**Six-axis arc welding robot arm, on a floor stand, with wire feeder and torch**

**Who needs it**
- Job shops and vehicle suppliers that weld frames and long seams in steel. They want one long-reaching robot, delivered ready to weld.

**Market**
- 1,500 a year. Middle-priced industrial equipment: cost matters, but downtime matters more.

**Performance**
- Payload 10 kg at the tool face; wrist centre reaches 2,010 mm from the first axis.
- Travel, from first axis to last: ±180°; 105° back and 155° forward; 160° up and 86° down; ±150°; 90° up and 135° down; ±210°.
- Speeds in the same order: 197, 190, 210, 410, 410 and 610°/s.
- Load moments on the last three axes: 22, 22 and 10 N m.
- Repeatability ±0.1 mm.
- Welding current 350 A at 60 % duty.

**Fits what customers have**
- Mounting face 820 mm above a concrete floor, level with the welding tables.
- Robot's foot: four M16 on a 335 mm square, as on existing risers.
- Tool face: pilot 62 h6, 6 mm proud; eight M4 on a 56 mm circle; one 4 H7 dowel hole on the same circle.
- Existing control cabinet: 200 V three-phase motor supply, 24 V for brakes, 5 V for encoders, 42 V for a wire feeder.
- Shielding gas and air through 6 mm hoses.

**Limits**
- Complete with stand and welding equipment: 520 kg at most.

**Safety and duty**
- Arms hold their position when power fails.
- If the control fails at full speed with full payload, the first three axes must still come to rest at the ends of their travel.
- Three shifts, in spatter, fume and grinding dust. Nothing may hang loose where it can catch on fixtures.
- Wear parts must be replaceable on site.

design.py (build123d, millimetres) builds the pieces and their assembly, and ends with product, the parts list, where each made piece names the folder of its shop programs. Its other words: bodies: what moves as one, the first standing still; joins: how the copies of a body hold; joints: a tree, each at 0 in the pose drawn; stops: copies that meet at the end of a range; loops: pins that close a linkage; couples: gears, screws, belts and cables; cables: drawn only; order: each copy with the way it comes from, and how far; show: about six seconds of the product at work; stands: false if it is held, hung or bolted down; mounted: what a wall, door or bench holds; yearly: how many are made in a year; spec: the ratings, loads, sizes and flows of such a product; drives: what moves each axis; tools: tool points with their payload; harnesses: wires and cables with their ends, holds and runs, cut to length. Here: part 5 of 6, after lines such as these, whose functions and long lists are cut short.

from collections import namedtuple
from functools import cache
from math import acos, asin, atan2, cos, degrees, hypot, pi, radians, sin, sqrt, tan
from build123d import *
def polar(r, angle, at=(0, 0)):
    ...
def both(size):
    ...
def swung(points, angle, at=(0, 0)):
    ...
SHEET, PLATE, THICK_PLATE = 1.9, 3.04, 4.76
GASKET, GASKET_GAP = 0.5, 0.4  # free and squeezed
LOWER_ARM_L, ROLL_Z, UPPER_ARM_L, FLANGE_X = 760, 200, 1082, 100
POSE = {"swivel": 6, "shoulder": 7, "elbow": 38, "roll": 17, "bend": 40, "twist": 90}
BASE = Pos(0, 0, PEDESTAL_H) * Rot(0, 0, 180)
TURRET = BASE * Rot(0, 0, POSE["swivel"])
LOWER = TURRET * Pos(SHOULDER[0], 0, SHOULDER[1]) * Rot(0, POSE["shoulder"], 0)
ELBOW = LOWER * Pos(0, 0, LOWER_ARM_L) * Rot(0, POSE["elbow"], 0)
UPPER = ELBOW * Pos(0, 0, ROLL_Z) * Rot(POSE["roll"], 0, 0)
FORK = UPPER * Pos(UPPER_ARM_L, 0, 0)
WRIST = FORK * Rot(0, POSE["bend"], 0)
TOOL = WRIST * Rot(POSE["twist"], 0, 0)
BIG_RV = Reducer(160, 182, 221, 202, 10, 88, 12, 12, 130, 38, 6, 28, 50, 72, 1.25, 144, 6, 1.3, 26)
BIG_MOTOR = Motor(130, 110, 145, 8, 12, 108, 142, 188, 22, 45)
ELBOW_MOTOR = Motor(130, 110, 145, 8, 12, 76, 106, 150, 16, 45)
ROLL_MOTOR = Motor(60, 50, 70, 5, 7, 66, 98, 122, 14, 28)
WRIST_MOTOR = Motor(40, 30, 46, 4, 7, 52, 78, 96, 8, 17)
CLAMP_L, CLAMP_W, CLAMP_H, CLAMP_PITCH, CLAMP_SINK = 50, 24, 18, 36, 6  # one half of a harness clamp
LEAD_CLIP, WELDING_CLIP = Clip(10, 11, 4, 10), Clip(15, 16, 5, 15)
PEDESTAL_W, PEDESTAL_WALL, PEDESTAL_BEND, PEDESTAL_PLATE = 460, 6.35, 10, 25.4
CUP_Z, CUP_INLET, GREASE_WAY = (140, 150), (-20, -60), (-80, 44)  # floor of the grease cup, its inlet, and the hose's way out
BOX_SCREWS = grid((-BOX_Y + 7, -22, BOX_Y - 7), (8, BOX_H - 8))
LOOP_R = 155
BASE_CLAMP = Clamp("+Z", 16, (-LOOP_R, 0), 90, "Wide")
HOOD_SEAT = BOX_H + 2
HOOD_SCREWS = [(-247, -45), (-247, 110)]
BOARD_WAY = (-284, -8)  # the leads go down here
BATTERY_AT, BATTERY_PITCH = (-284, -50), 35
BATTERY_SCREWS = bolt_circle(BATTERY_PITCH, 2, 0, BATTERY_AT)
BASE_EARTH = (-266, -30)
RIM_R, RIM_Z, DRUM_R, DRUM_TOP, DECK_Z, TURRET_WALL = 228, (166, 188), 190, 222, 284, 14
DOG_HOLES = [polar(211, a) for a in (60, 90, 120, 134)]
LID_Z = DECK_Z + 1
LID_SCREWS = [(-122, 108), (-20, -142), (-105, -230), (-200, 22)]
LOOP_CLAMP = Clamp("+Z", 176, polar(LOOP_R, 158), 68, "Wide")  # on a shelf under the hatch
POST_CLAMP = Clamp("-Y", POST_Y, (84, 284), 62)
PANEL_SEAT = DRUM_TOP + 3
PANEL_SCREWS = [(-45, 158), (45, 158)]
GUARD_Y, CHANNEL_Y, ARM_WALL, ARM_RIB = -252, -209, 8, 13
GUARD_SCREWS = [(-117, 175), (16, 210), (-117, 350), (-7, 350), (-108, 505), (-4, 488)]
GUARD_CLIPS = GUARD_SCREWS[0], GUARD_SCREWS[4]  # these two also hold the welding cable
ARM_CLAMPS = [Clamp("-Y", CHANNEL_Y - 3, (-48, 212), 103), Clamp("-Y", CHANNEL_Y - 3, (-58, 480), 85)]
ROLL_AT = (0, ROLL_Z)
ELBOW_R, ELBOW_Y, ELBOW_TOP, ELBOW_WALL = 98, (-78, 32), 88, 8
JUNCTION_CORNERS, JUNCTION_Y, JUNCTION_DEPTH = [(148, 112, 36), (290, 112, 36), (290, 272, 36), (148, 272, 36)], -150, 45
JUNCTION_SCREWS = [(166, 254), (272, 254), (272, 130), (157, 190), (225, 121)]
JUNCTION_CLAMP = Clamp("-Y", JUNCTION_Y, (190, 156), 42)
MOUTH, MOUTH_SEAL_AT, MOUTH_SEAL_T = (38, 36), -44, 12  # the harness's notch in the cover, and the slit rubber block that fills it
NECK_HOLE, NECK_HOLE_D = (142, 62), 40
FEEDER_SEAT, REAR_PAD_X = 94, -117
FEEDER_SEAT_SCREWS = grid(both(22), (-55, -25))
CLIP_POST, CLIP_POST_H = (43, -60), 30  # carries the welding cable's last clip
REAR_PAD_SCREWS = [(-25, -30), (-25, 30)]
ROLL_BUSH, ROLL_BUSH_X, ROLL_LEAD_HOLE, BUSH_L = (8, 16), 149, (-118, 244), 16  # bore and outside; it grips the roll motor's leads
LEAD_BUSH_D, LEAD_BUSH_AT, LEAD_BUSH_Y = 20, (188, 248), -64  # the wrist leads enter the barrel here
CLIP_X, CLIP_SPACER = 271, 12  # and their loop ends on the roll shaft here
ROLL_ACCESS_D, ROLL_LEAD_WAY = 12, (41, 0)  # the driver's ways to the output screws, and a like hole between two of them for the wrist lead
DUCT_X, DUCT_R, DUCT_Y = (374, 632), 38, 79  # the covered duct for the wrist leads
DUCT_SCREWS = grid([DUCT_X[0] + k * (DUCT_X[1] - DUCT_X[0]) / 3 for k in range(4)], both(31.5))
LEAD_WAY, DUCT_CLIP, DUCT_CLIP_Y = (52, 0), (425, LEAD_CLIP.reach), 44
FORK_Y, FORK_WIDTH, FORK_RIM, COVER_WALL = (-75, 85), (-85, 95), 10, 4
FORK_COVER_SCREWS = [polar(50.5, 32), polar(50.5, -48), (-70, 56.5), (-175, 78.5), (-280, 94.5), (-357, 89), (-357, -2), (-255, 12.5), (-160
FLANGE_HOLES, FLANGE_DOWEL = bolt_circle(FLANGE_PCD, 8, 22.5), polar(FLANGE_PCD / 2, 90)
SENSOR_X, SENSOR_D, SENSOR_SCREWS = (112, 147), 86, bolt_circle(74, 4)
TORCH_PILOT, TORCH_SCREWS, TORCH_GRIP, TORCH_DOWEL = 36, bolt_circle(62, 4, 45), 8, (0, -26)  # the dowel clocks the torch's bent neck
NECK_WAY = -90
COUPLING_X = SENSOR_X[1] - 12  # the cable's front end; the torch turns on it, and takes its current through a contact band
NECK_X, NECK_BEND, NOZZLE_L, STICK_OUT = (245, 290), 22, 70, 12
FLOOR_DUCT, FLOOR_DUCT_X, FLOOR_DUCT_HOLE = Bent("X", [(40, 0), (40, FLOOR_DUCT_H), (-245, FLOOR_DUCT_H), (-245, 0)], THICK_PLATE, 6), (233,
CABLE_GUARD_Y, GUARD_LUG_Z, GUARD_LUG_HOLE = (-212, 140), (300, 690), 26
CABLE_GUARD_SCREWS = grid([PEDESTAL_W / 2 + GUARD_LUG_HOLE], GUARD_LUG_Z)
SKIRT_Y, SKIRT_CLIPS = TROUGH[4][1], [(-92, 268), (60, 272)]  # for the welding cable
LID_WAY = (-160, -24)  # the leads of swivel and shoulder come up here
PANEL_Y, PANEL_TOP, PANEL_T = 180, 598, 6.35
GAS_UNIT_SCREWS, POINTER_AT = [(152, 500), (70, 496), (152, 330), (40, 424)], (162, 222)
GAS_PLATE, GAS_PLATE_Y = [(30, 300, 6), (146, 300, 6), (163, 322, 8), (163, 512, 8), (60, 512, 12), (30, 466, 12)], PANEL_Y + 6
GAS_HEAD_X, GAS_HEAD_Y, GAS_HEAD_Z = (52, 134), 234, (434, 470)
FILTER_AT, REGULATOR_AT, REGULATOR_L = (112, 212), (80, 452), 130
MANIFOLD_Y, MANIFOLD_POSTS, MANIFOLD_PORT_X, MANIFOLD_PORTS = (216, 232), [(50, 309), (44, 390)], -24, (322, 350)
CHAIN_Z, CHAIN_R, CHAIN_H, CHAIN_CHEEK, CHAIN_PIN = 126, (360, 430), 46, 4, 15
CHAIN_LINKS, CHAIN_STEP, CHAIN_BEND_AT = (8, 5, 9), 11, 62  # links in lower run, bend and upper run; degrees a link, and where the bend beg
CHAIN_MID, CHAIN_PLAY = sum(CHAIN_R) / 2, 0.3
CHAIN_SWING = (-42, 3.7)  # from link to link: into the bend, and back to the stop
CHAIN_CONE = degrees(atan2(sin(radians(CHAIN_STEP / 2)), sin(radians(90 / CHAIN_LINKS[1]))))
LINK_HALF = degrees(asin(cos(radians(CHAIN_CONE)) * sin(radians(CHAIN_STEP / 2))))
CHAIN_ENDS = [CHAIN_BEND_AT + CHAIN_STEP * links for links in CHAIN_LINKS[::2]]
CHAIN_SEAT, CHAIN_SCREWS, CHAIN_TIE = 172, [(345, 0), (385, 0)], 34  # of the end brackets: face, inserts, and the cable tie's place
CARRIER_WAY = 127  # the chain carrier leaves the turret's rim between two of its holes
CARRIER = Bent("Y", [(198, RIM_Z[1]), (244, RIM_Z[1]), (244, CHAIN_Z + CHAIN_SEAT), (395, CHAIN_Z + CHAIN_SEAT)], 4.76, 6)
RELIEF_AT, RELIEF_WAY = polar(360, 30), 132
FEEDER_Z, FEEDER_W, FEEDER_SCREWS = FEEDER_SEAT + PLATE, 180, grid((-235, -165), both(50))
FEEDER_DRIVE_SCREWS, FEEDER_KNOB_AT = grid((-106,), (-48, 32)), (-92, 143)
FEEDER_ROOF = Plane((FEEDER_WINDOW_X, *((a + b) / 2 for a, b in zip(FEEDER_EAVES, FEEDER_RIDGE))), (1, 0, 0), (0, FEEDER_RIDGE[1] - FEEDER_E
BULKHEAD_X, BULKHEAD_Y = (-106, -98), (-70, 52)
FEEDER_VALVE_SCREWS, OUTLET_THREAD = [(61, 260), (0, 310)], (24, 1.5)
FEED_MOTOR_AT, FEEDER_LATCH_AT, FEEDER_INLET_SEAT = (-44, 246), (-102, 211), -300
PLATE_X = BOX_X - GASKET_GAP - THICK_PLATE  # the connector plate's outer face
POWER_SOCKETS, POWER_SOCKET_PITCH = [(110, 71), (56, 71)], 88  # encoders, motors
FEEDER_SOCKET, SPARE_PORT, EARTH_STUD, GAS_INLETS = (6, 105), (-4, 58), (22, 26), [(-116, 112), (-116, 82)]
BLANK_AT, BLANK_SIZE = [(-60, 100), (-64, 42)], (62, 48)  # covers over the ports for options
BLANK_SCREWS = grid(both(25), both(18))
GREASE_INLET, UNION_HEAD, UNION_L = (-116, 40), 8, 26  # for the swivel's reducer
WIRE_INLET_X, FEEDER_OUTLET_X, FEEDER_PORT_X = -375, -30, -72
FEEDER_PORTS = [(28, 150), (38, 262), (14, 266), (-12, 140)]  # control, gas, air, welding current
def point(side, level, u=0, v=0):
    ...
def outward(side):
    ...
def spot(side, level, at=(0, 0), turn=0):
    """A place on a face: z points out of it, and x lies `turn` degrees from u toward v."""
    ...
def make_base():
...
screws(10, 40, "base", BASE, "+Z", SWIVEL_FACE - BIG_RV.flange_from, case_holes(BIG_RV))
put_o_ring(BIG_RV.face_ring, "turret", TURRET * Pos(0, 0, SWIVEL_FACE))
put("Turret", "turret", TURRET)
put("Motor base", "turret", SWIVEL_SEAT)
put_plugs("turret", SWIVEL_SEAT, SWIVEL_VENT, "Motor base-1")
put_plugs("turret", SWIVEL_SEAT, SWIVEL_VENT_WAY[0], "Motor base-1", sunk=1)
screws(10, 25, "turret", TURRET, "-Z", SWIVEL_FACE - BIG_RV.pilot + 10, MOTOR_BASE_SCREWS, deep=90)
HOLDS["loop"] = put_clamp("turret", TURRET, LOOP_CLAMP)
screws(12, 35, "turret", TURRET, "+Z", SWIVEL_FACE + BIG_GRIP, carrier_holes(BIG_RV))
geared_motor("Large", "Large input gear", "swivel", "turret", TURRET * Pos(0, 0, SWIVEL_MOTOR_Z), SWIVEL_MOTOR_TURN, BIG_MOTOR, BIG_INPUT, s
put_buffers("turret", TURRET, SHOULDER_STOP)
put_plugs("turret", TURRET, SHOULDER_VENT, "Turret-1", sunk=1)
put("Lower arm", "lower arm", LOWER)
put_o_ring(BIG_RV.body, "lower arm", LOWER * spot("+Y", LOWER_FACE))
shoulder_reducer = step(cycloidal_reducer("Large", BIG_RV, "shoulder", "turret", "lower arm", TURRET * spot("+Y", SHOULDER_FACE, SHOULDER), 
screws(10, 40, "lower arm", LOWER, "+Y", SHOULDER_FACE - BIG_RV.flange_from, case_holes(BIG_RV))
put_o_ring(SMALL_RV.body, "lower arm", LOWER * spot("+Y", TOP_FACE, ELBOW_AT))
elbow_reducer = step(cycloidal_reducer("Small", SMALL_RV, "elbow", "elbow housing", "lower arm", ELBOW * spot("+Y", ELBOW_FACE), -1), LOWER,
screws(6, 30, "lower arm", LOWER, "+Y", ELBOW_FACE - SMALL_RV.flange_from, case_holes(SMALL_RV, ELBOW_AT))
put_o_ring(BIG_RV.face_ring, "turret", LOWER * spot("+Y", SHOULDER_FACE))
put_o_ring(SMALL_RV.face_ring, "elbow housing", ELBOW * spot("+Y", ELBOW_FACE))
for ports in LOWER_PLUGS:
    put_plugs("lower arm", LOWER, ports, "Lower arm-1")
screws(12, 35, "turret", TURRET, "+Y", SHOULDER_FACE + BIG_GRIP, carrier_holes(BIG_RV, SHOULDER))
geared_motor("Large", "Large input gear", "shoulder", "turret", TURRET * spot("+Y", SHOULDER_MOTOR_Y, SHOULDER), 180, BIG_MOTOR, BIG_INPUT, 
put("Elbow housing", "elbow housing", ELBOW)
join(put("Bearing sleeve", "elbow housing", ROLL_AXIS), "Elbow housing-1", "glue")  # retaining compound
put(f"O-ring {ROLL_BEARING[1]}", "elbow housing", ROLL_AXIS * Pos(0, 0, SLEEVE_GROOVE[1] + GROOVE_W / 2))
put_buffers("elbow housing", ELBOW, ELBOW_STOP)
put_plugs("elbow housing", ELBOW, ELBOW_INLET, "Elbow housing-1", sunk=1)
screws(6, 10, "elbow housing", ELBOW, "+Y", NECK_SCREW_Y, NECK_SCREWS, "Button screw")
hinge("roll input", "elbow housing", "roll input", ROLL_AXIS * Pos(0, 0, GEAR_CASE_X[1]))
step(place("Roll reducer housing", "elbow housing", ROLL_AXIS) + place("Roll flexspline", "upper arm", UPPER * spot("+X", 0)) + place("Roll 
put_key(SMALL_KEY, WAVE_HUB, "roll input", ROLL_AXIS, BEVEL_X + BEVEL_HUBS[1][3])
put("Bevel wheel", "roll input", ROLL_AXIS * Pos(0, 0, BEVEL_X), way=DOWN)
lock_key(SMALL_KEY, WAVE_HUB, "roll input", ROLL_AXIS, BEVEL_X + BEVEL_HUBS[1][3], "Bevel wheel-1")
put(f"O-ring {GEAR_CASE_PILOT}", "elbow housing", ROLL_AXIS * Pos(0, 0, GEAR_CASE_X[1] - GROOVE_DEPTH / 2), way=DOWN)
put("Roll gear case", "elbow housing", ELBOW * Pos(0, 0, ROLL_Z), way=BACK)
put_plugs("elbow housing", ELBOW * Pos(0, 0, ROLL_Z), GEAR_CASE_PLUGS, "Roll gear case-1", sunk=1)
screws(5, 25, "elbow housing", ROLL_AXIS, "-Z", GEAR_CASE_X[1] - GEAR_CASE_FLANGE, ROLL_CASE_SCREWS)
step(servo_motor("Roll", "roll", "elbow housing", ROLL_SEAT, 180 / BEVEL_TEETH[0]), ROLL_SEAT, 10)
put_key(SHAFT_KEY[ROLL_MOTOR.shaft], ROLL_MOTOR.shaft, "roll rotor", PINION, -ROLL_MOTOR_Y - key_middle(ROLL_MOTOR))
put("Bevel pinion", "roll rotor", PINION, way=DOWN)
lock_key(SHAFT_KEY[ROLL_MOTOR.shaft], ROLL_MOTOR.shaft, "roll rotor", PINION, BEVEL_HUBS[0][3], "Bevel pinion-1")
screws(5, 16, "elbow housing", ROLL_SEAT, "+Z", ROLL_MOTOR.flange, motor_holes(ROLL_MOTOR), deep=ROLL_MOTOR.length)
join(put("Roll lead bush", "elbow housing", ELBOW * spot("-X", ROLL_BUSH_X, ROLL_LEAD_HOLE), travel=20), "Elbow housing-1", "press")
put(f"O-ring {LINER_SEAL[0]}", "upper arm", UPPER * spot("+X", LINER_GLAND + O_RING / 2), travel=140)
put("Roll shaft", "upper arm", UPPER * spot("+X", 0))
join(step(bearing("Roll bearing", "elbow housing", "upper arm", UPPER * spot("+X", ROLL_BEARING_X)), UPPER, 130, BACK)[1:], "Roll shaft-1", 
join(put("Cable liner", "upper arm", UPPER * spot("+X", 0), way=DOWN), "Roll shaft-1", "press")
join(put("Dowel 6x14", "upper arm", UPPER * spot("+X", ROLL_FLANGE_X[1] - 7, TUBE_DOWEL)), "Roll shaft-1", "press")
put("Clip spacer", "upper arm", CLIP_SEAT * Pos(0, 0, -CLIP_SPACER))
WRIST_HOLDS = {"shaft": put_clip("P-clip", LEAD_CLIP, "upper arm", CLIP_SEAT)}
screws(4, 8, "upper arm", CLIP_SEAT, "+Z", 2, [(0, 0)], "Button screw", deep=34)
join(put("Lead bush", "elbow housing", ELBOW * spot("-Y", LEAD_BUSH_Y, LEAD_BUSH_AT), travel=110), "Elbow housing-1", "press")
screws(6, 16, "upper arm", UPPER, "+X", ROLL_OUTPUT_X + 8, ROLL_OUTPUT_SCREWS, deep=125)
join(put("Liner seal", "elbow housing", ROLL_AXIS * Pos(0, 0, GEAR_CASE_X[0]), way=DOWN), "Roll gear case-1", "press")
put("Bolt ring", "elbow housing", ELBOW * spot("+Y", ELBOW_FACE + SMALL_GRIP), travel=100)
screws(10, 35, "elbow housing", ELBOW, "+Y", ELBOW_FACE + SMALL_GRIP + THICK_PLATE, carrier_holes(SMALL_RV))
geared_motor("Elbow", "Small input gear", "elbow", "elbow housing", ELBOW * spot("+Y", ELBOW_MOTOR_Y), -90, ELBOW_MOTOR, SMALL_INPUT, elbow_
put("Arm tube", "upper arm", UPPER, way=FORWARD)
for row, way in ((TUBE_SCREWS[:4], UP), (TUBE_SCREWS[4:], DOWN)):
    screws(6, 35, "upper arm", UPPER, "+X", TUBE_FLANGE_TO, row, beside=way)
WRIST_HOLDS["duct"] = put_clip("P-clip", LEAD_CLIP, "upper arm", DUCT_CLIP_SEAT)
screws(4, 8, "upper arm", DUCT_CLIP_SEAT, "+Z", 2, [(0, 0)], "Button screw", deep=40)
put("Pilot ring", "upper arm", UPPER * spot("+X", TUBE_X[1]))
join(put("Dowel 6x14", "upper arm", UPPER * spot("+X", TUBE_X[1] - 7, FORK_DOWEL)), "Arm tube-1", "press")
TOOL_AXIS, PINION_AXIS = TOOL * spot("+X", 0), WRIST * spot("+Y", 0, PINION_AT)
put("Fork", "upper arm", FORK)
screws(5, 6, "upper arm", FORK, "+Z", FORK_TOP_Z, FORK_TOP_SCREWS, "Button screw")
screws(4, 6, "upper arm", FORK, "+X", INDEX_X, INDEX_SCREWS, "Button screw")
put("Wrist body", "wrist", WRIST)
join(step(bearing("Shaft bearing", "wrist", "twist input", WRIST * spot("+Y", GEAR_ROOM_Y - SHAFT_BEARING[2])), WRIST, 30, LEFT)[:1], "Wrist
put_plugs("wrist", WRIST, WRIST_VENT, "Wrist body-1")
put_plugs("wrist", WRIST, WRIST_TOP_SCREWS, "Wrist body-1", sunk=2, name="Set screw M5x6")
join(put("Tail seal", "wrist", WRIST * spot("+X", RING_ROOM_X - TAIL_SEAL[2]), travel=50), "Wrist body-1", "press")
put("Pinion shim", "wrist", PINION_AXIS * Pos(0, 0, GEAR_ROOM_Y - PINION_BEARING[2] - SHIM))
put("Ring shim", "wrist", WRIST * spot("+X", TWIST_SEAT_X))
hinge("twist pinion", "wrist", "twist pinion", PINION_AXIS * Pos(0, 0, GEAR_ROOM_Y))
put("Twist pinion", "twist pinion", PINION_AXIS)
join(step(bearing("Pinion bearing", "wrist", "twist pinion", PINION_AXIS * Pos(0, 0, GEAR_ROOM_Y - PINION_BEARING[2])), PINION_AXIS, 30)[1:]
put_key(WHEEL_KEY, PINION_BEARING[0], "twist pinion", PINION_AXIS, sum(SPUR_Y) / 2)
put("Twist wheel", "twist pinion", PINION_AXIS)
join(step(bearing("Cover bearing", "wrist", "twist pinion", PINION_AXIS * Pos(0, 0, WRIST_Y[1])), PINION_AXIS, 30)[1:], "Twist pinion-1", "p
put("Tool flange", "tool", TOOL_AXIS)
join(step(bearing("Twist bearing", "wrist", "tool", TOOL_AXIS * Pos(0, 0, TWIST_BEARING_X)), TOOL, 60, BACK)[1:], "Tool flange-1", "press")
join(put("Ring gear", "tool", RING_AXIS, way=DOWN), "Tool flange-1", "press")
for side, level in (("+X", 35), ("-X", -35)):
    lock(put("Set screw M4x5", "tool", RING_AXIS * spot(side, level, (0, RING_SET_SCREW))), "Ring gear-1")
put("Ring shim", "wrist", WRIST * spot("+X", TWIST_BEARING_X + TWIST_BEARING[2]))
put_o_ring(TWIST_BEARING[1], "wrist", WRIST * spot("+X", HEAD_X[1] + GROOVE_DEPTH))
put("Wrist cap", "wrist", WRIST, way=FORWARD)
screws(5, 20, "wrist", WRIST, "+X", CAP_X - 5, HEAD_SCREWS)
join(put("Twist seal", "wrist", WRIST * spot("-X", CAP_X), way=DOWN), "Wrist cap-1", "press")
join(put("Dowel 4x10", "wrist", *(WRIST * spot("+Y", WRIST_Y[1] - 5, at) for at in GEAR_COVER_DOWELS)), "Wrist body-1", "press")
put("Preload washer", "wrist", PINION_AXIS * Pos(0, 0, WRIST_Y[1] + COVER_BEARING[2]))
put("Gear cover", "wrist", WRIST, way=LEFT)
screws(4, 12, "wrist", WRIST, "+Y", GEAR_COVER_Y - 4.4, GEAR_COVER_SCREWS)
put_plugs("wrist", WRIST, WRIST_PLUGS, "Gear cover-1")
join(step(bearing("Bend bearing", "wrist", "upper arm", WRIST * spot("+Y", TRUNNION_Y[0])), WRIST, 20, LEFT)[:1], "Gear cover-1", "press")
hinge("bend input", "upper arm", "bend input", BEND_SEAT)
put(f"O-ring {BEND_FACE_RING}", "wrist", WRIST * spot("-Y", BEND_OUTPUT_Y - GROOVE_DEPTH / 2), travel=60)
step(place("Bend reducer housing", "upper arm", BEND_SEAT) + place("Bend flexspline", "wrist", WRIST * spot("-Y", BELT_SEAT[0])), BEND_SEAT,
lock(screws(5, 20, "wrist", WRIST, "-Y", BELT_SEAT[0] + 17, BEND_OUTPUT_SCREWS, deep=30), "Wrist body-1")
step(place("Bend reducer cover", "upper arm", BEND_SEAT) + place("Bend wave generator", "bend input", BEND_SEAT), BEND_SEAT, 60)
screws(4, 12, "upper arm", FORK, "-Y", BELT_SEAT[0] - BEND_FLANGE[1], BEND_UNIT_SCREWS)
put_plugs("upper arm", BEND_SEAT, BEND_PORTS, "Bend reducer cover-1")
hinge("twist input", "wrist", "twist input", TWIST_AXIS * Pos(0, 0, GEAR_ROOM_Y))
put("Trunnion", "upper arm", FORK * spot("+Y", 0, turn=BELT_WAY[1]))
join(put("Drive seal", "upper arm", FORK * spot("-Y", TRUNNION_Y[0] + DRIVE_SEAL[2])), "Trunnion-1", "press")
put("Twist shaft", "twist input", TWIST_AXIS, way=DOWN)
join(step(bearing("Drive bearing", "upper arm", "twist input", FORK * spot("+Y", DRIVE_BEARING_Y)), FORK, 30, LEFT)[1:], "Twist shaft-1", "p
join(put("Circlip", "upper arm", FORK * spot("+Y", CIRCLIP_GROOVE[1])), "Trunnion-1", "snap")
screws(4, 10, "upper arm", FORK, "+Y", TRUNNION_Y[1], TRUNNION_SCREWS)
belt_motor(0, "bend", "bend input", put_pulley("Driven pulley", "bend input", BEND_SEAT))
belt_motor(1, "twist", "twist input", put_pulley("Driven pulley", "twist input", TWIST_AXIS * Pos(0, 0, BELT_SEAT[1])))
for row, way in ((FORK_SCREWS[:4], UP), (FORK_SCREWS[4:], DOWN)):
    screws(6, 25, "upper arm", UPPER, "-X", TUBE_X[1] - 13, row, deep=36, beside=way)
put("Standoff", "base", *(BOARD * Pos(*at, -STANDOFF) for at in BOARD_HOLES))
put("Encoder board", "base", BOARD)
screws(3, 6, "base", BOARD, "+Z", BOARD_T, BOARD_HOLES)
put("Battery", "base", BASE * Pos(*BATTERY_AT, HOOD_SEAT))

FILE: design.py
screws(3, 8, "base", BASE, "+Z", HOOD_SEAT + 2, BATTERY_SCREWS)
base_earth_screw, = screws(5, 10, "base", BASE, "+Z", HOOD_SEAT, [BASE_EARTH])

# Feeder, torch and gas unit
begin_group()
put("Feeder bracket", "elbow housing", ELBOW)
join(put("Feeder stay", "elbow housing", ELBOW, way=FORWARD), "Feeder bracket-1", "weld")
FEEDER_PARTS = {"Feeder case": ELBOW, "Feeder window": ELBOW * FEEDER_ROOF, "Feeder drive": ELBOW, "Feeder valve": ELBOW, "Feeder knob": ELBOW,
                "Feeder inlet": ROLL_AXIS, "Feeder outlet": ROLL_AXIS, "Feeder latch": ELBOW * spot("+Y", BULKHEAD_Y[1] + 2, FEEDER_LATCH_AT)}
step([place(name, "elbow housing", at)[0] for name, at in FEEDER_PARTS.items()], ELBOW, 200)
join(["Feeder window-1"], "Feeder case-1", "glue")
screws(5, 8, "elbow housing", ELBOW, "+X", BULKHEAD_X[1] + 3, FEEDER_VALVE_SCREWS, "Button screw")
screws(6, 16, "elbow housing", ELBOW, "-Z", FEEDER_SEAT, FEEDER_SCREWS)
screws(6, 20, "elbow housing", ELBOW, "-Z", FEEDER_SEAT, FEEDER_DRIVE_SCREWS)
put_group("feeder", ELBOW, 200, BACK)
screws(8, 16, "elbow housing", ELBOW, "+Z", FEEDER_Z, FEEDER_SEAT_SCREWS)
screws(8, 16, "elbow housing", ELBOW, "-X", REAR_PAD_X - PLATE, REAR_PAD_SCREWS)
join(put("Dowel 4x10", "tool", TOOL_AXIS * Pos(*FLANGE_DOWEL, FLANGE_X - 5)), "Tool flange-1", "press")
put("Torch adapter", "tool", TOOL_AXIS)
screws(4, 12, "tool", TOOL_AXIS, "+Z", SENSOR_X[0] - 6, FLANGE_HOLES)
put("Shock sensor", "tool", TOOL_AXIS)
screws(5, 35, "tool", TOOL_AXIS, "+Z", SENSOR_X[1] - 10, SENSOR_SCREWS)
join(put("Dowel 4x10", "tool", TOOL_AXIS * Pos(*TORCH_DOWEL, SENSOR_X[1] - 5)), "Shock sensor-1", "press")
NECK = TOOL_AXIS * Rot(0, 0, NECK_WAY)
NOZZLE = NECK * Pos(0, 0, NECK_X[1]) * Rot(0, NECK_BEND, 0)
step([place(f"Torch {part}", "tool", NECK)[0] for part in ("body", "coupling", "neck")] + place("Gas nozzle", "tool", NOZZLE), NECK, 30)
screws(4, 16, "tool", TOOL_AXIS, "+Z", SENSOR_X[1] + TORCH_GRIP, TORCH_SCREWS, deep=46)
put("Service panel", "turret", TURRET, way=LEFT, travel=80)
screws(8, 20, "turret", TURRET, "+Z", PANEL_SEAT + PANEL_T, PANEL_SCREWS)
put("Reference pin", "turret", TURRET * Pos(*POINTER_AT, PANEL_TOP))
screws(6, 16, "turret", TURRET, "-Z", PANEL_TOP - PANEL_T, [POINTER_AT])
REGULATOR = TURRET * spot("+Y", GAS_HEAD_Y, REGULATOR_AT)
step([place(name, "turret", TURRET)[0] for name in ("Gas block", "Flow meter", "Gas filter", "Gas manifold")] + place("Gas regulator", "turret", REGULATOR) + place("Regulator knob", "turret", REGULATOR), TURRET, 80, LEFT)
screws(5, 12, "turret", TURRET, "+Y", GAS_PLATE_Y, GAS_UNIT_SCREWS)

# The main harness is laid in the open clamps, and they are closed on it
OUTER_CLAMPS = {"post": ("turret", TURRET, POST_CLAMP), "arm foot": ("lower arm", LOWER, ARM_CLAMPS[0]), "arm head": ("lower arm", LOWER, ARM_CLAMPS[1]), "junction": ("elbow housing", ELBOW, JUNCTION_CLAMP)}
HOLDS |= {name: put_clamp(*clamp) for name, clamp in OUTER_CLAMPS.items()}
for clamp in (("base", BASE, BASE_CLAMP), ("turret", TURRET, LOOP_CLAMP), *OUTER_CLAMPS.values()):
    close_clamp(*clamp)
MOUTH_SEAT = clamp_frame(ELBOW, JUNCTION_CLAMP) * spot("+X", MOUTH_SEAL_AT)
join(put("Mouth seal", "elbow housing", MOUTH_SEAT, way=LEFT), "Elbow housing-1", "glue")
put("Neck grommet", "elbow housing", ELBOW * spot("+Y", ELBOW_Y[1] - ELBOW_WALL, NECK_HOLE))

# Connector plate
REAR = BASE * spot("+X", PLATE_X)
put("Connector gasket", "base", REAR * Pos(0, 0, THICK_PLATE + GASKET_GAP - GASKET), way=DOWN)
begin_group()
put("Connector plate", "base", REAR)
for name, at in zip(("Controller socket", "Motor socket"), POWER_SOCKETS):
    put(name, "base", REAR * spot("-Z", 0, at))
screws(4, 8, "base", REAR, "-Z", -4, [p for at in POWER_SOCKETS for p in socket_screws(at)])
put("Blanking plate", "base", *(REAR * spot("-Z", 0, at) for at in BLANK_AT))
screws(4, 6, "base", REAR, "-Z", -SHEET, [p for at in BLANK_AT for p in swung(BLANK_SCREWS, 0, at)], "Button screw")
put("Feeder socket", "base", REAR * spot("-Z", 0, FEEDER_SOCKET))
put("Port plug", "base", REAR * spot("-Z", 0, SPARE_PORT))
put("Socket nut", "base", *(REAR * Pos(*at, THICK_PLATE) for at in (FEEDER_SOCKET, SPARE_PORT)))
put("Gas inlet", "base", *(REAR * spot("-Z", 0, at) for at in GAS_INLETS))
put("Grease union", "base", REAR * spot("-Z", 0, GREASE_INLET))
put("Inlet nut", "base", *(REAR * Pos(*at, THICK_PLATE) for at in (*GAS_INLETS, GREASE_INLET)))
put("Grease nipple", "base", REAR * spot("-Z", -UNION_HEAD, GREASE_INLET))
earth_screw, = screws(5, 10, "base", REAR, "+Z", THICK_PLATE, [EARTH_STUD])
put("Earth nut", "base", REAR * spot("-Z", 0, EARTH_STUD))
put_group("connector plate", BASE, 40, BACK)
screws(5, 12, "base", REAR, "-Z", 0, BOX_SCREWS)

# Covers
put("Board hood", "base", BASE, travel=80)
screws(5, 12, "base", BASE, "+Z", HOOD_SEAT + 5, HOOD_SCREWS)
begin_group()
put("Cable lid", "turret", TURRET * Pos(0, 0, LID_Z))
join(put("Cable skirt", "turret", TURRET, way=DOWN), "Cable lid-1", "weld")
join(put("Weld nut", "turret", *(TURRET * spot("+Y", SKIRT_Y, at) for at in SKIRT_CLIPS), travel=10), "Cable skirt-1", "weld")
put("Grommet", "turret", TURRET * Pos(*LID_WAY, LID_Z))
put_group("cable cover", TURRET, 75)
screws(6, 10, "turret", TURRET, "+Z", LID_Z + SHEET, LID_SCREWS, "Button screw")
put("Harness guard", "lower arm", LOWER * spot("-Y", GUARD_Y))
screws(5, 10, "lower arm", LOWER, "-Y", GUARD_Y - SHEET, [p for p in GUARD_SCREWS if p not in GUARD_CLIPS], "Button screw")
put("Junction gasket", "elbow housing", ELBOW * spot("-Y", JUNCTION_Y))
JUNCTION_LID = ELBOW * Pos(0, -GASKET_GAP, 0)
put("Junction cover", "elbow housing", JUNCTION_LID, way=RIGHT, travel=60)
screws(5, 35, "elbow housing", JUNCTION_LID, "-Y", JUNCTION_Y - JUNCTION_DEPTH + 20, JUNCTION_SCREWS)
put("Duct gasket", "upper arm", UPPER * spot("+Y", DUCT_Y))
put("Duct cover", "upper arm", UPPER * spot("+Y", DUCT_Y + GASKET_GAP))
screws(4, 10, "upper arm", UPPER, "+Y", DUCT_Y + GASKET_GAP + SHEET, DUCT_SCREWS, "Button screw")
for name, side, way, gasket, heads in (("Right fork cover", "-Y", RIGHT, FORK_Y[0], FORK_WIDTH[0] + 6), ("Left fork cover", "+Y", LEFT, FORK_Y[1] + GASKET, FORK_WIDTH[1] - 6)):
    put("Fork gasket", "upper arm", FORK * spot("-Y", gasket), way=way)
    put(name, "upper arm", FORK, way=way)
    screws(4, 12, "upper arm", FORK, side, heads, FORK_COVER_SCREWS)

# Energy chain
CHAIN_FRAME, CHAIN_PINS, CHAIN_ANGLES = BASE * Pos(0, 0, CHAIN_Z), chain_pins(), chain_angles()
CHAIN_FOOT, CHAIN_HEAD = CHAIN_FRAME * Rot(0, 0, CHAIN_ENDS[0]) * Rot(180, 0, 0), CHAIN_FRAME * Rot(0, 0, CHAIN_ENDS[1])
LINKS = [f"chain link {k + 1}" for k in range(sum(CHAIN_LINKS))]
begin_group()
put("Chain foot", "base", CHAIN_FOOT)
for k, pin in enumerate(CHAIN_PINS):
    if k < len(LINKS):
        body, angle = LINKS[k], CHAIN_ANGLES[k]
        put("Chain link", body, CHAIN_FRAME * Plane((0, 0, 0), pin + CHAIN_PINS[k + 1], pin.cross(CHAIN_PINS[k + 1])).location, way=(*polar(1, 90 - LINK_HALF), 0), travel=45)
        hinge(body, LINKS[k - 1] if k else "base", body, CHAIN_FRAME * Pos(pin * CHAIN_MID), tuple(pin))
        JOINTS[-1].update(limp=True, range=[round(end - angle, 1) for end in CHAIN_SWING])
    else:
        body = "turret"
        put("Chain head", body, CHAIN_HEAD, way=tuple(point("Y", 0, *polar(1, 90 + CHAIN_CONE))), travel=70)
    for r, way in zip(CHAIN_R, (-1, 1)):
        put("Chain pin", body, CHAIN_FRAME * Plane(pin * r, z_dir=pin * way).location, travel=12)
put_group("chain", BASE, 300, LEFT)
LOOPS = [{"between": [LINKS[-1], "turret"], "at": where(CHAIN_FRAME, *CHAIN_PINS[-1] * CHAIN_MID), "axis": heading(CHAIN_FRAME, *CHAIN_PINS[-1])}]
screws(6, 16, "base", CHAIN_FOOT, "+Z", CHAIN_SEAT + PEDESTAL_WALL, CHAIN_SCREWS)
put("Chain carrier", "turret", TURRET * Rot(0, 0, CARRIER_WAY), travel=120)
screws(12, 25, "turret", TURRET, "+Z", RIM_Z[1] + CARRIER.t, DOG_HOLES[2:])
RELIEF_ARM = CHAIN_HEAD * Pos(0, 0, CHAIN_SEAT + CARRIER.t)
put("Relief arm", "turret", RELIEF_ARM)
screws(6, 20, "turret", RELIEF_ARM, "+Z", CARRIER.t, CHAIN_SCREWS)

# The welding cable runs by itself in the open air: through the energy chain, and in clips up the robot's right side
WELDING_HOLDS = {}
put("Clip post", "elbow housing", ELBOW * Pos(*CLIP_POST, FEEDER_SEAT), travel=12)
put("Clip post", "turret", RELIEF_ARM * spot("-Z", 0, RELIEF_AT), travel=12)
for name, body, seat in (("relief", "turret", RELIEF_ARM * spot("-Z", -CLIP_POST_H, RELIEF_AT, RELIEF_WAY)),
                         ("skirt", "turret", TURRET * spot("-Y", SKIRT_Y - SHEET, SKIRT_CLIPS[0])),
                         ("post", "turret", TURRET * spot("-Y", SKIRT_Y - SHEET, SKIRT_CLIPS[1], POST_CLAMP.way + 180)),
                         ("arm foot", "lower arm", LOWER * spot("-Y", GUARD_Y - SHEET, GUARD_CLIPS[0], 105)),
                         ("arm head", "lower arm", LOWER * spot("-Y", GUARD_Y - SHEET, GUARD_CLIPS[1], 75)),
                         ("elbow", "elbow housing", ELBOW * spot("+Z", FEEDER_SEAT + CLIP_POST_H, CLIP_POST, 105))):
    WELDING_HOLDS[name] = put_clip("Welding cable clip", WELDING_CLIP, body, seat)
    screws(5, 12 if body == "lower arm" else 8, body, seat, "+Z", 2, [(0, 0)], "Button screw", deep=14)

# The guard goes on over the plugged supply cables and the welding cable's foot
put("Cable guard", "base", FLOOR, way=FORWARD, travel=340)
for side, y in zip(("-Y", "+Y"), CABLE_GUARD_Y):
    screws(6, 10, "base", FLOOR, side, y + sum(outward(side)) * SHEET, CABLE_GUARD_SCREWS, "Button screw")


# ---------------------------------------------------------------- wiring

# Phases are single fine-stranded wires, which bear the loops' bends; every signal runs in a screened cable.
# Outside the castings no phase lies bare: one closed spatter sleeve of silicone-coated glass runs through all clamps from the turret into the junction box,
# and the branches to the large motors lie in polyamide conduits, which the plugs' glands grip and seal
SPATTER_SLEEVE, MOTOR_CONDUIT = "sleeve", "conduit 10"
MOTOR_WIRE = {"S": ("AWG12 PTFE", 16), "L": ("AWG12 PTFE", 16), "U": ("AWG16 PTFE", 8.5), "R": ("AWG20 flex", 2.8), "B": ("AWG22 flex", 1.6), "T": ("AWG22 flex", 1.6)}
# In the motor socket, pins 1 to 15 bear 40 A, for peaks of 40, 40 and 22 A; the others 10 A, for peaks of 8.4 and 4.8 A and the brakes
SOCKET_PINS = {"S": (1, 28), "L": (5, 30), "U": (9, 32), "R": (16, 34), "B": (20, 36), "T": (24, 38)}
SIGNAL_CABLE = {"kind": "3x2x0.14 screened robot cable, thin wall, with drain wire", "d": 4.8}
SIGNAL_COLOURS = ("red", "black", "orange", "grey", "blue", "white", "green", "brown", "violet")
FEEDER_SIGNALS = ["TACHO+", "TACHO-", "VALVE+", "VALVE-", "SHOCK+", "SHOCK-", "FG"]  # FG: the screen's drain wire, which has a pin in every plug
WELDING_AMPS, WELDING_MM2 = 270, 95  # 350 A at 60 % duty, on one fine-stranded lead
# From the axis outward: wire liner, gas tube, 70 mm2 of copper with the sensor's pair, and one jacket. The torch's coupling lets the flange turn on it, so that only the roll twists it
TORCH_CABLE = {"kind": "ready-made MIG torch cable for 350 A at 60 %, concentric, robot torsion cable", "d": 22, "amps": WELDING_AMPS}


def encoder_nets(letter):
    return ["+5V", "GND", "VBAT", "GND", f"{letter}_DP", f"{letter}_DN", "FG"]


BOARD_INLET = [net for letters in ("SLU", "RBT") for net in ("+5V_IN", "GND", *(pair for letter in letters for pair in encoder_nets(letter)[4:6]), "FG")]
BOARD_OUTLETS = {ref: [net for letter in letters for net in encoder_nets(letter)] for ref, letters in (("J2", "SLU"), ("J3", "RBT"))}


def motor_cores(letter, amps):
    """Three phases, earth and the brake's pair."""
    phases = [(f"{letter}_{phase}", colour, amps) for phase, colour in zip("UVW", ("red", "white", "blue"))]
    return [*phases, ("PE", "green-yellow", 0), (f"{letter}_BK+", "yellow", 0.5), (f"{letter}_BK-", "black", 0.5)]


def motor_wires(letter, start, end):
    """start and end: a plug, and the first pin that this motor has in it; then its brake's, if that lies apart."""
    def pins(name, first, brake=None):
        brake = brake or first + 4
        return [f"{name}.{pin}" for pin in (*range(first, first + 4), brake, brake + 1)]

    size, amps = MOTOR_WIRE[letter]
    return [[net, pins(*start)[k], pins(*end)[k], f"{size if k < 4 else 'AWG22 flex'} {colour}", load] for k, (net, colour, load) in enumerate(motor_cores(letter, amps))]


def signal_cable(nets, start, end):
    cores = [[net, str(start[1] + k), str(end[1] + k), colour, 0.3 if "VALVE" in net else 0.08] for k, (net, colour) in enumerate(zip(nets, SIGNAL_COLOURS))]
    return {**SIGNAL_CABLE, "from": start[0], "to": end[0], "cores": cores}


def main_end(letter, kind):
    """Bend and twist share their plugs in the junction box."""
    return (f"BT {kind}", 1 + (letter == "T") * {"power": 6, "encoder": 7}[kind]) if letter in "BT" else (f"{letter} {kind}", 1)


def plug(on, by, frame, at, out, **more):
    ways = {key: heading(frame, *more.pop(key)) for key in ("exit", "row") if key in more}
    return {"on": on, "by": by, "at": where(frame, *at), "out": heading(frame, *out), **ways, **more}


def hold(frame, at, along, **by):
    return {**by, "at": where(frame, *at), "along": heading(frame, *along)}


def via(frame, *points):
    return [where(frame, *p) for p in points]


def run(*stations, cover="braid"):
    return {"via": list(stations), "cover": cover} if cover else list(stations)


def u_loop(frame, r, levels, start, bend, end):
    """A loop that lies round the frame's z: out at one level from the angle `start` to `bend`, and back at the other to `end`."""
    half, way = (levels[1] - levels[0]) / 2, 1 if bend > start else -1
    out, back = ([(a + (b - a) * k / 4, z) for k in steps] for a, b, z, steps in ((start, bend, levels[0], (1, 2, 3, 4)), (bend, end, levels[1], (0, 1, 2, 3))))
    turn_round = [(bend + way * degrees(abs(half) * sin(k * pi / 4) / r), levels[0] + half * (1 - cos(k * pi / 4))) for k in (1, 2, 3)]
    return via(frame, *((*polar(r, a), z) for a, z in out + turn_round + back))


def motor_plugs(letter, size, number, motor, frame, **more):
    return {f"{letter} power": plug(f"{size} motor stator-{number}", "M23", frame, power_socket_at(motor), FORWARD, **more),
            f"{letter} encoder": plug(f"{size} motor encoder-{number}", "M12 8", frame, encoder_socket_at(motor), FORWARD, **more)}


# The small motors come with leads. Plug pairs lie in the junction box and under the duct cover, and the wrist harness runs between the two
KINDS = ("power", "encoder")
INLINE = {"R": ("elbow housing", ELBOW, [(222, -127, 250), (222, -109, 250)], FORWARD), "BT": ("elbow housing", ELBOW, [(232, -130, 212), (232, -106, 218)], FORWARD),
          "B": ("upper arm", UPPER, [(500, 64, 10), (500, 48, 10)], BACK), "T": ("upper arm", UPPER, [(540, 64, -10), (540, 48, -10)], BACK)}


def inline_plugs(letters, other, way):
    body, frame, places, out = INLINE[letters]
    return {f"{letters} {kind}": {"by": by, "body": body, "at": where(frame, *at), "out": heading(frame, *(way * c for c in out)), "row": heading(frame, *UP), "mates": f"{other}.{letters} {kind}",
                                  "keyed": "axis letter on a sleeve, staggered lengths", "fitted_in_place": True}
            for kind, by, at in zip(KINDS, ("Micro-Fit 2x6", "Micro-Fit 2x7") if letters == "BT" else ("Micro-Fit 2x3", "Micro-Fit 2x4"), places)}


def motor_leads(letter, size, number, motor, after, other, holds, runs):
    frame = PLACES[f"{size} motor stator"][number - 1]
    ends = {f"{kind} lead": plug(f"{size} motor encoder-{number}", "lead", frame, (x, 0, motor.length), UP, pitch=0.8) for kind, x in zip(KINDS, both(6))}
    return {"name": f"{letter} motor leads", "after": after, "ends": ends | inline_plugs(letter, other, -1), "holds": holds, "runs": runs,
            "wires": motor_wires(letter, (f"{letter} power", 1), ("power lead", 1)), "cables": [signal_cable(encoder_nets(letter), (f"{letter} encoder", 1), ("encoder lead", 1))]}


def wrist_motor_leads(letter, number, length, way):
    runs = [run(f"{kind} lead", length, *way, f"{letter} {kind}", cover=cover) for kind, cover in zip(KINDS, ("sleeve", None))]
    return motor_leads(letter, "Wrist", number, WRIST_MOTOR, "@wrist unit", "Wrist", {}, runs)


def panel_end(drawn, by, at, depth, **more):
    return plug("Connector plate-1", by, BASE, (PLATE_X + depth, *at), FORWARD, drawn=drawn, **more)


def supply_cable(name, end, d, amps, aside, length):
    """It hangs from the connector plate, and goes on under the floor duct."""
    x, y = FLOOR_DUCT_HOLE[0], FLOOR_DUCT_HOLE[1] + aside
    return {"name": name, "ends": {"robot": end, "duct": {"by": "open", "at": [x, y, 30], "out": [0, 0, 1]}},
            "runs": [run("robot", length, [x + 160, end["at"][1], 810], [x + 70, end["at"][1] - 30, 660], [x + 10, y, 400], "duct", cover=None)],
            "cables": [{"kind": f"ready-made {name.lower()}", "d": d, "from": "robot", "to": "duct", "amps": amps}]}


def feeder_port(k, by, **more):
    return plug("Feeder valve-1" if by == "fitting" else "Feeder drive-1", by, ELBOW, (FEEDER_PORT_X, *FEEDER_PORTS[k]), FORWARD, **more)


MAIN_HARNESS = {
    "name": "Main", "after": HOLDS["junction"]["by"],
    "ends": {
        "motors": panel_end("Motor socket-1", "heavy-duty", POWER_SOCKETS[1], 14, amps=40),
        "feeder in": panel_end("Feeder socket-1", "M23", FEEDER_SOCKET, 16),
        **{f"{name} in": plug(f"Gas inlet-{k + 1}", "fitting", BASE, (PLATE_X + 16, *GAS_INLETS[k]), FORWARD) for k, name in enumerate(("gas", "air"))},
        **{ref: {"board": "Encoder board-1", "ref": ref, "keyed": "staggered lengths"} for ref in BOARD_OUTLETS},
        "earth": plug(earth_screw, "ring M5", BASE, (PLATE_X + THICK_PLATE, *EARTH_STUD), RIGHT, row=FORWARD),
        "base earth": plug(base_earth_screw, "ring M5", BASE, (*BASE_EARTH, HOOD_SEAT), (-0.6, 0.8, 0), row=UP),
        **motor_plugs("S", "Large", 1, BIG_MOTOR, PLACES["Large motor stator"][0], exit=(0, 0.94, -0.34)),
        **motor_plugs("L", "Large", 2, BIG_MOTOR, PLACES["Large motor stator"][1]),
        **motor_plugs("U", "Elbow", 1, ELBOW_MOTOR, PLACES["Elbow motor stator"][0], exit=LEFT),
        **inline_plugs("R", "R motor leads", 1), **inline_plugs("BT", "Wrist", 1),
        **{f"regulator {way}": plug("Gas manifold-1", "fitting", TURRET, (MANIFOLD_PORT_X, sum(MANIFOLD_Y) / 2, z), BACK) for way, z in zip(("in", "out"), MANIFOLD_PORTS)},
        "feeder": feeder_port(0, "M23", keyed="17-pin insert"), "gas": feeder_port(1, "fitting"), "air": feeder_port(2, "fitting"),
    },
    "holds": HOLDS | {
        "box": hold(BASE, (-222, -85, 50), FORWARD),
        "lid": hold(TURRET, (*LID_WAY, LID_Z + 8), UP, body="turret"),
        "elbow": hold(ELBOW, (222, -168, 185), (0.74, 0, 0.67), body="elbow housing"),
        "mouth": hold(MOUTH_SEAT, (0, CLAMP_H, MOUTH_SEAL_T / 2), UP, by="Mouth seal-1", after="Mouth seal-1"),
        "neck": hold(ELBOW, (NECK_HOLE[0], ELBOW_Y[1] - 2, NECK_HOLE[1]), LEFT, by="Neck grommet-1", after="Neck grommet-1"),
        "fan": hold(ELBOW, (NECK_HOLE[0], 52, NECK_HOLE[1]), LEFT, body="elbow housing"),
    },

    "runs": [
        run("motors", 190, *via(BASE, (-262, 20, 64), (-258, -50, 54)), "box"),
        run("feeder in", 140, *via(BASE, (-262, -35, 80)), "box"),
        run("earth", 155, *via(BASE, (-290, -40, 24)), "box", cover=None),
        run("base earth", 175, *via(BASE, (*BOARD_WAY, 128), (-268, -55, 70)), "box", cover=None),
        run("gas in", 115, "box", cover=None), run("air in", 100, "box", cover=None),
        run("J2", 270, *via(BASE, (-280, 30, 188), (*BOARD_WAY, 160), (-280, -12, 115), (-262, -60, 65)), "box"),
        run("J3", 290, *via(BASE, (-280, 40, 192), (*BOARD_WAY, 160), (-280, -12, 115), (-262, -60, 65)), "box"),
        run("box", 128, *via(BASE, (-175, -70, 42)), "base"),
        run("base", 840, *u_loop(BASE, LOOP_R, (BASE_CLAMP.level + CLAMP_H, LOOP_CLAMP.level + CLAMP_H), 178, 62, 162), "loop", cover="ties"),  # loosely tied and greased, so that each wire bends by itself
        run("loop", 165, *via(TURRET, (-156, -8, 215)), "lid", cover=SPATTER_SLEEVE),
        run("lid", 145, "S power", cover=MOTOR_CONDUIT), run("lid", 215, "S encoder", cover=None),
        run("lid", 350, *via(TURRET, (-145, 0, 420), (-80, 45, 500)), "L power", cover=MOTOR_CONDUIT),
        run("lid", 425, *via(TURRET, (-150, 40, 420), (-50, 130, 500)), "L encoder", cover=None),
        *[run("lid", 380, *via(TURRET, (-170, 40, 350), (-160, 140, 350), (-105, 214, 340)), f"regulator {way}", cover=None) for way in ("in", "out")],
        run("loop", 495, *via(TURRET, (*polar(LOOP_R, 200), 220), (-118, -125, 250), (-92, -186, 250), (-30, -212, 244), (40, -228, 243)), "post", cover=SPATTER_SLEEVE),
        run("post", 460, *via(LOWER, (-20, -230, -100), (-10, -230, 0), (-25, -230, 110)), "arm foot", cover=SPATTER_SLEEVE),
        run("arm foot", 280, "arm head", cover=SPATTER_SLEEVE),
        run("arm head", 518, *via(LOWER, (-45, -228, 610), (-15, -195, 730)), *via(ELBOW, (80, -175, 70)), "mouth", 38, "junction", cover=SPATTER_SLEEVE),
        run("junction", 43, "elbow"),
        run("elbow", 323, *via(ELBOW, (252, -148, 200), (258, -115, 175), (236, -88, 140), (200, -52, 112), (160, -15, 72)), "neck"),
        run("neck", 22, "fan", cover=SPATTER_SLEEVE),
        run("fan", 170, *via(ELBOW, (120, 80, 90), (70, 60, 118)), "U power", cover=MOTOR_CONDUIT),
        run("fan", 190, *via(ELBOW, (110, 105, 75)), "U encoder", cover=None),
        run("fan", 240, *via(ELBOW, (122, 85, 95), (70, 75, 145), (30, 40, 158)), "feeder", cover=SPATTER_SLEEVE),
        run("fan", 385, *via(ELBOW, (112, 100, 78), (58, 108, 130), (20, 90, 215), (-20, 50, 260)), "gas", cover=None),
        run("fan", 390, *via(ELBOW, (116, 96, 84), (66, 100, 136), (28, 78, 222), (-20, 30, 266)), "air", cover=None),
        *[run("elbow", 130, *via(ELBOW, (258, -155, 228)), f"R {kind}", cover=None) for kind in KINDS],
        *[run("elbow", 125, *via(ELBOW, (268, -150, 208)), f"BT {kind}", cover=None) for kind in KINDS],
    ],
    "wires": [wire for letter in MOTOR_WIRE for wire in motor_wires(letter, ("motors", *SOCKET_PINS[letter]), main_end(letter, "power"))]
    + [[net, f"feeder in.{pin}", f"feeder.{pin}", f"AWG20 flex {colour}", 2.4] for net, pin, colour in (("FEED+", 1, "red"), ("FEED-", 2, "black"))]
    + [["PE", f"motors.{pin}", f"{stud}.1", "4 mm2 flex green-yellow"] for pin, stud in ((13, "base earth"), (14, "earth"))],
    "cables": [signal_cable(encoder_nets(letter), (f"J{2 + k // 3}", 7 * (k % 3) + 1), main_end(letter, "encoder")) for k, letter in enumerate(MOTOR_WIRE)]
    + [signal_cable(FEEDER_SIGNALS, ("feeder in", 3), ("feeder", 3))]
    + [{"kind": "light blue PU hose 6x4", "d": 6, "from": start, "to": end} for start, end in (("gas in", "regulator in"), ("regulator out", "gas"), ("air in", "air"))],
}
WRIST_HARNESS = {
    "name": "Wrist", "after": WRIST_HOLDS["shaft"]["by"],
    "ends": inline_plugs("BT", "Main", -1) | inline_plugs("B", "B motor leads", 1) | inline_plugs("T", "T motor leads", 1),
    "holds": {
        "barrel": hold(ELBOW, (LEAD_BUSH_AT[0], LEAD_BUSH_Y + 7, LEAD_BUSH_AT[1]), LEFT, by="Lead bush-1", after="Lead bush-1"),
        "shaft": WRIST_HOLDS["shaft"], "duct": WRIST_HOLDS["duct"] | {"after": WRIST_HOLDS["duct"]["by"]},
    },
    "runs": [
        *[run(f"BT {kind}", length, *via(ELBOW, (190, -98, 232)), "barrel", cover=None) for kind, length in zip(KINDS, (105, 85))],
        run("barrel", 565, *u_loop(ROLL_AXIS, 58, (LEAD_BUSH_AT[0], CLIP_X), 135, 10, POSE["roll"] + 270), "shaft", cover=None),  # loose and greased too
        run("shaft", 252, *via(UPPER, (262, 20, -45), (253, 34, -26), (262, 41, -6), (280, *ROLL_LEAD_WAY), (308, *ROLL_LEAD_WAY), (360, 45, 0)), "duct"),
        *[run("duct", length, f"{letter} {kind}", cover=None) for letter, length in (("B", 70), ("T", 115)) for kind in KINDS],
    ],
    "wires": [wire for letter in "BT" for wire in motor_wires(letter, main_end(letter, "power"), (f"{letter} power", 1))],
    "cables": [signal_cable(encoder_nets(letter), main_end(letter, "encoder"), (f"{letter} encoder", 1)) for letter in "BT"],
}
CHAIN_HOLDS = {LINKS[k]: hold(PLACES["Chain link"][k], (CHAIN_MID, 0, 0), LEFT, by=f"Chain link-{k + 1}") for k in range(0, len(LINKS), 3)}
WELDING_CABLE = {
    "name": "Welding cable",
    "ends": {"duct": {"by": "open", "at": [FLOOR_DUCT_HOLE[0], FLOOR_DUCT_HOLE[1] + 36, 30], "out": [0, 0, 1]}, "feeder": feeder_port(3, "screw", amps=400, mm2=WELDING_MM2)},
    "holds": WELDING_HOLDS | CHAIN_HOLDS | {"foot": hold(CHAIN_FOOT * Rot(0, -CHAIN_CONE, 0), (CHAIN_MID, -CHAIN_TIE, 0), LEFT, tie="Chain foot-1")},
    "runs": [
        ["duct", 920, [320, -70, 400], [360, -30, 730], "foot"],
        ["foot", 70, LINKS[0], *(station for link in list(CHAIN_HOLDS)[1:] for station in (219, link)), 231, "relief"],
        ["relief", 375, *via(TURRET, (-250, -190, 258)), "skirt", 153, *via(TURRET, (-15, -266, 246)), "post"],
        ["post", 480, *via(LOWER, (-40, -290, -110), (-25, -315, 0), (-70, -290, 100)), "arm foot", 324, "arm head"],
        ["arm head", 515, *via(LOWER, (-68, -272, 610), (-30, -262, 740)), *via(ELBOW, (55, -190, 105)), "elbow"],
        ["elbow", 165, *via(ELBOW, (15, -8, 135)), "feeder"],
    ],
    "wires": [["WELD+", "duct.1", "feeder.1", f"{WELDING_MM2} mm2 silicone black", WELDING_AMPS]],
}
WRIST_LEADS_WAY = via(FORK, (-330, 50, 26), (-360, 52, 8)) + via(UPPER, (690, *LEAD_WAY), (640, *LEAD_WAY))
HARNESSES = [
    MAIN_HARNESS,
    WRIST_HARNESS,
    WELDING_CABLE,
    motor_leads("R", "Roll", 1, ROLL_MOTOR, "@roll motor", "Main",
                {"pair": hold(ELBOW, (ROLL_BUSH_X - 18, *ROLL_LEAD_HOLE), FORWARD, body="elbow housing"),
                 "wall": hold(ELBOW, (ROLL_BUSH_X + 7, *ROLL_LEAD_HOLE), FORWARD, by="Roll lead bush-1", after="Roll lead bush-1")},
                [*(run(f"{kind} lead", 165, *via(ELBOW, (92, -212, 225), (94, -165, 252)), "pair", cover=cover) for kind, cover in zip(KINDS, ("sleeve", None))),
                 run("pair", 25, "wall", cover="sleeve"), *(run("wall", 59, f"R {kind}", cover=None) for kind in KINDS)]),
    wrist_motor_leads("B", 1, 350, via(FORK, (-280, 54, 28)) + WRIST_LEADS_WAY),
    wrist_motor_leads("T", 2, 345, via(FORK, (-325, -45, 57), (-344, -10, 55), (-344, 35, 38)) + WRIST_LEADS_WAY[1:]),
    {"name": "Encoder inlet", "after": HOLDS["junction"]["by"],
     "ends": {"encoders": panel_end("Controller socket-1", "heavy-duty", POWER_SOCKETS[0], 14, amps=16), "J1": {"board": "Encoder board-1", "ref": "J1"}},
     "runs": [run("encoders", 260, *via(BASE, (-262, 80, 90), (-275, 10, 112), (-288, -2, 150), (-288, 16, 184)), "J1", cover=None)],
     "cables": [signal_cable(BOARD_INLET[k:k + 9], ("encoders", k + 1), ("J1", k + 1)) | {"kind": "4x2x0.14 screened cable, thin wall, with drain wire", "d": 5.2} for k in (0, 9)]},
    {"name": "Battery lead", "after": "Battery-1",
     "ends": {"cell": plug("Battery-1", "lead", BASE, (BATTERY_AT[0], BATTERY_AT[1] + 9, HOOD_SEAT + 46), LEFT, pitch=2), "J4": {"board": "Encoder board-1", "ref": "J4"}},
     "runs": [run("cell", 180, *via(BASE, (-298, 40, 192)), "J4", cover="twisted")],
     "wires": [["BAT_A", "cell.1", "J4.1", "AWG26 red", 0.01], ["GND", "cell.2", "J4.2", "AWG26 black", 0.01]]},
    {"name": "Grease line", "after": "Base-1",
     "ends": {"cup": plug("Base-1", "fitting", BASE, (*CUP_INLET, CUP_Z[0]), DOWN), "inlet": plug("Grease union-1", "fitting", BASE, (PLATE_X + UNION_L, *GREASE_INLET), FORWARD)},
     "runs": [run("cup", 370, *via(BASE, (-30, -68, 65), (-80, *GREASE_WAY), (-150, -104, 28), (-220, -114, 24)), "inlet", cover=None)],
     "cables": [{"kind": "PA hose 6x4", "d": 6, "from": "cup", "to": "inlet"}]},
    {"name": "Torch cable", "after": "Shock sensor-1",
     "ends": {"feeder": plug("Feeder outlet-1", "mould", ELBOW, (FEEDER_OUTLET_X, *ROLL_AT), FORWARD), "torch": plug("Torch coupling-1", "mould", TOOL, (COUPLING_X, 0, 0), BACK)},
     "runs": [run("feeder", 1258, *via(UPPER, (100, 0, 0), (500, 0, 0), (860, 0, 0), (1040, 0, 0)), *via(WRIST, (50, 0, 0)), "torch", cover=None)],
     "cables": [TORCH_CABLE | {"from": "feeder", "to": "torch"}]},
    {"name": "Shock sensor lead", "after": "Shock sensor-1",
     "ends": {"sensor": plug("Shock sensor-1", "lead", TOOL, (SENSOR_X[0] + 12, 0, 1 - SENSOR_D / 2), DOWN, pitch=1.5), "torch": plug("Torch body-1", "lead", TOOL, (SENSOR_X[1] + 2, 0, -40), DOWN, pitch=1.5, after="Torch body-1")},
     "runs": [run("sensor", 42, *via(TOOL, (136, 0, -56)), "torch", cover="sleeve")],
     "wires": [[net, f"sensor.{pin}", f"torch.{pin}", f"AWG24 silicone {colour}", 0.02] for net, pin, colour in (("SHOCK+", 1, "blue"), ("SHOCK-", 2, "white"))]},
    supply_cable("Encoder cable", plug("Controller socket-1", "heavy-duty", BASE, (PLATE_X - 24, *POWER_SOCKETS[0]), BACK, row=UP, amps=16, keyed="coding pins"), 15, 0.5, -36, 965),
    supply_cable("Motor cable", plug("Motor socket-1", "heavy-duty", BASE, (PLATE_X - 24, *POWER_SOCKETS[1]), BACK, row=UP, amps=40, keyed="coding pins"), 25, 16, 0, 1015),
]

# Supply rails, all from the controller's cabinet but the battery:
#   motors      200 V three-phase from six amplifiers; 16, 16, 8.5, 2.8, 1.6 and 1.6 A; socket "motors", 40 A pins for axes 1 to 3 and 10 A for the rest, Main and Wrist harnesses
#   brakes      24 V, 0.5 A each, from the brake relays; the same socket. The stop buttons open the contactors, and the springs close the brakes
#   encoders    5 V, 0.5 A, and six serial pairs; socket "encoders" to J1, fused on the board, J2 and J3 to the motors; the screens meet the base at the board's screws
#   backup      3.6 V from the battery, through J4 and a diode, to all encoders
#   feeder      42 V, 2.4 A, with tacho, 24 V gas valve and the torch's shock sensor; socket "feeder in"
#   welding     350 A at 60 % duty from the power source; Welding cable to the feeder, and on through the torch cable
WIRE_CONDUIT = [["elbow housing", where(ELBOW, WIRE_INLET_X, *ROLL_AT), heading(ELBOW, *BACK)], ["base", [342, 0, 2341], [0.55, 0, -0.83]],
                ["base", [632, 0, 1758], [0.5, 0, -0.87]], ["base", [1235, 0, 1302], [0.92, 0, -0.4]]]  # it goes on to the wire drum, which is left out
CABLES = [{"d": 12, "finish": "black plastic", "through": WIRE_CONDUIT}]


def copies(name, piece):
    return [at * piece for at in PLACES[name]]


if __name__ == "__main__":
    assembly = Compound(children=[
        *copies("Floor plate", make_floor_plate()),  # Floor plate
        *copies("Pedestal shell", make_pedestal_shell()),  # Pedestal shell
        *copies("Top plate", make_top_plate()),  # Top plate
        *copies("Chain anchor", make_chain_anchor()),  # Chain anchor
        *copies("Chain rest", make_chain_rest()),  # Chain rest
        *copies("Floor duct", make_floor_duct()),  # Floor duct
        *copies("Guard lug", make_guard_lug()),  # Guard lug
        *copies("Cable guard", make_cable_guard()),  # Cable guard
        *copies("Base", make_base()),  # Base
        *copies("Turret", make_turret()),  # Turret
        *copies("Lower arm", make_lower_arm()),  # Lower arm
        *copies("Elbow housing", make_elbow_housing()),  # Elbow housing
        *copies("Roll gear case", make_roll_gear_case()),  # Roll gear case
        *copies("Junction cover", make_junction_cover()),  # Junction cover
        *copies("Arm tube", make_arm_tube()),  # Arm tube
        *copies("Fork", make_fork()),  # Fork
        *copies("Right fork cover", make_right_fork_cover()),  # Right fork cover
        *copies("Left fork cover", make_left_fork_cover()),  # Left fork cover
        *copies("Wrist body", make_wrist_body()),  # Wrist body
        *copies("Gear cover", make_gear_cover()),  # Gear cover
        *copies("Wrist cap", make_wrist_cap()),  # Wrist cap
        *copies("Board hood", make_board_hood()),  # Board hood
        *copies("Large input gear", make_large_input_gear()),  # Large input gear
        *copies("Small input gear", make_small_input_gear()),  # Small input gear
        *copies("Twist shaft", make_twist_shaft()),  # Twist shaft
        *copies("Twist wheel", make_twist_wheel()),  # Twist wheel
        *copies("Motor base", make_motor_base()),  # Motor base
        *copies("Roll shaft", make_roll_shaft()),  # Roll shaft
        *copies("Trunnion", make_trunnion()),  # Trunnion
        *copies("Tool flange", make_tool_flange()),  # Tool flange
        *copies("Cable liner", make_cable_liner()),  # Cable liner
        *copies("Bearing sleeve", make_bearing_sleeve()),  # Bearing sleeve
        *copies("Pilot ring", make_pilot_ring()),  # Pilot ring
        *copies("Torch adapter", make_torch_adapter()),  # Torch adapter
        *copies("Reference pin", make_reference_pin()),  # Reference pin
        *copies("Connector plate", make_connector_plate()),  # Connector plate
        *copies("Blanking plate", make_blanking_plate()),  # Blanking plate
        *copies("Cable skirt", make_cable_skirt()),  # Cable skirt

        *copies("Cable lid", make_cable_lid()),  # Cable lid
        *copies("Harness guard", make_harness_guard()),  # Harness guard
        *copies("Duct cover", make_duct_cover()),  # Duct cover
        *copies("Motor plate", make_motor_plate()),  # Motor plate
        *copies("Service panel", make_service_panel()),  # Service panel
        *copies("Chain carrier", make_chain_carrier()),  # Chain carrier
        *copies("Relief arm", make_relief_arm()),  # Relief arm
        *copies("Feeder bracket", make_feeder_bracket()),  # Feeder bracket
        *copies("Feeder stay", make_feeder_stay()),  # Feeder stay
        *copies("Bolt ring", make_bolt_ring()),  # Bolt ring
        *copies("Swivel dog", make_swivel_dog()),  # Swivel dog
        *copies("Dog keeper", make_dog_keeper()),  # Dog keeper
        *copies("Crush tube", make_crush_tube()),  # Crush tube
        *copies("Tube collar", make_tube_collar()),  # Tube collar
        *copies("Connector gasket", make_connector_gasket()),  # Connector gasket
        *copies("Fork gasket", make_fork_gasket()),  # Fork gasket
        *copies("Junction gasket", make_junction_gasket()),  # Junction gasket
        *copies("Duct gasket", make_duct_gasket()),  # Duct gasket
        *copies("Mouth seal", make_mouth_seal()),  # Mouth seal
        *copies("Encoder board", make_encoder_board()),  # Encoder board
        *copies("Large motor stator", make_stator(BIG_MOTOR)),  # Large motor stator
        *copies("Large motor brake", make_brake(BIG_MOTOR)),  # Large motor brake
        *copies("Large motor encoder", make_encoder(BIG_MOTOR)),  # Large motor encoder
        *copies("Large motor rotor", make_rotor(BIG_MOTOR)),  # Large motor rotor
        *copies("Elbow motor stator", make_stator(ELBOW_MOTOR)),  # Elbow motor stator
        *copies("Elbow motor brake", make_brake(ELBOW_MOTOR)),  # Elbow motor brake
        *copies("Elbow motor encoder", make_encoder(ELBOW_MOTOR)),  # Elbow motor encoder
        *copies("Elbow motor rotor", make_rotor(ELBOW_MOTOR)),  # Elbow motor rotor
        *copies("Roll motor stator", make_stator(ROLL_MOTOR)),  # Roll motor stator
        *copies("Roll motor brake", make_brake(ROLL_MOTOR)),  # Roll motor brake
        *copies("Roll motor encoder", make_encoder(ROLL_MOTOR)),  # Roll motor encoder
        *copies("Roll motor rotor", make_rotor(ROLL_MOTOR)),  # Roll motor rotor
        *copies("Wrist motor stator", make_stator(WRIST_MOTOR)),  # Wrist motor stator
        *copies("Wrist motor brake", make_brake(WRIST_MOTOR)),  # Wrist motor brake
        *copies("Wrist motor encoder", make_encoder(WRIST_MOTOR)),  # Wrist motor encoder
        *copies("Wrist motor rotor", make_rotor(WRIST_MOTOR)),  # Wrist motor rotor
        *copies("Large reducer case", make_rv_case(BIG_RV)),  # Large reducer case
        *copies("Large reducer carrier", make_rv_carrier(BIG_RV)),  # Large reducer carrier
        *copies("Large reducer crank", make_rv_crank(BIG_RV)),  # Large reducer crank
        *copies("Large cycloid disc", make_rv_disc(BIG_RV)),  # Large cycloid disc
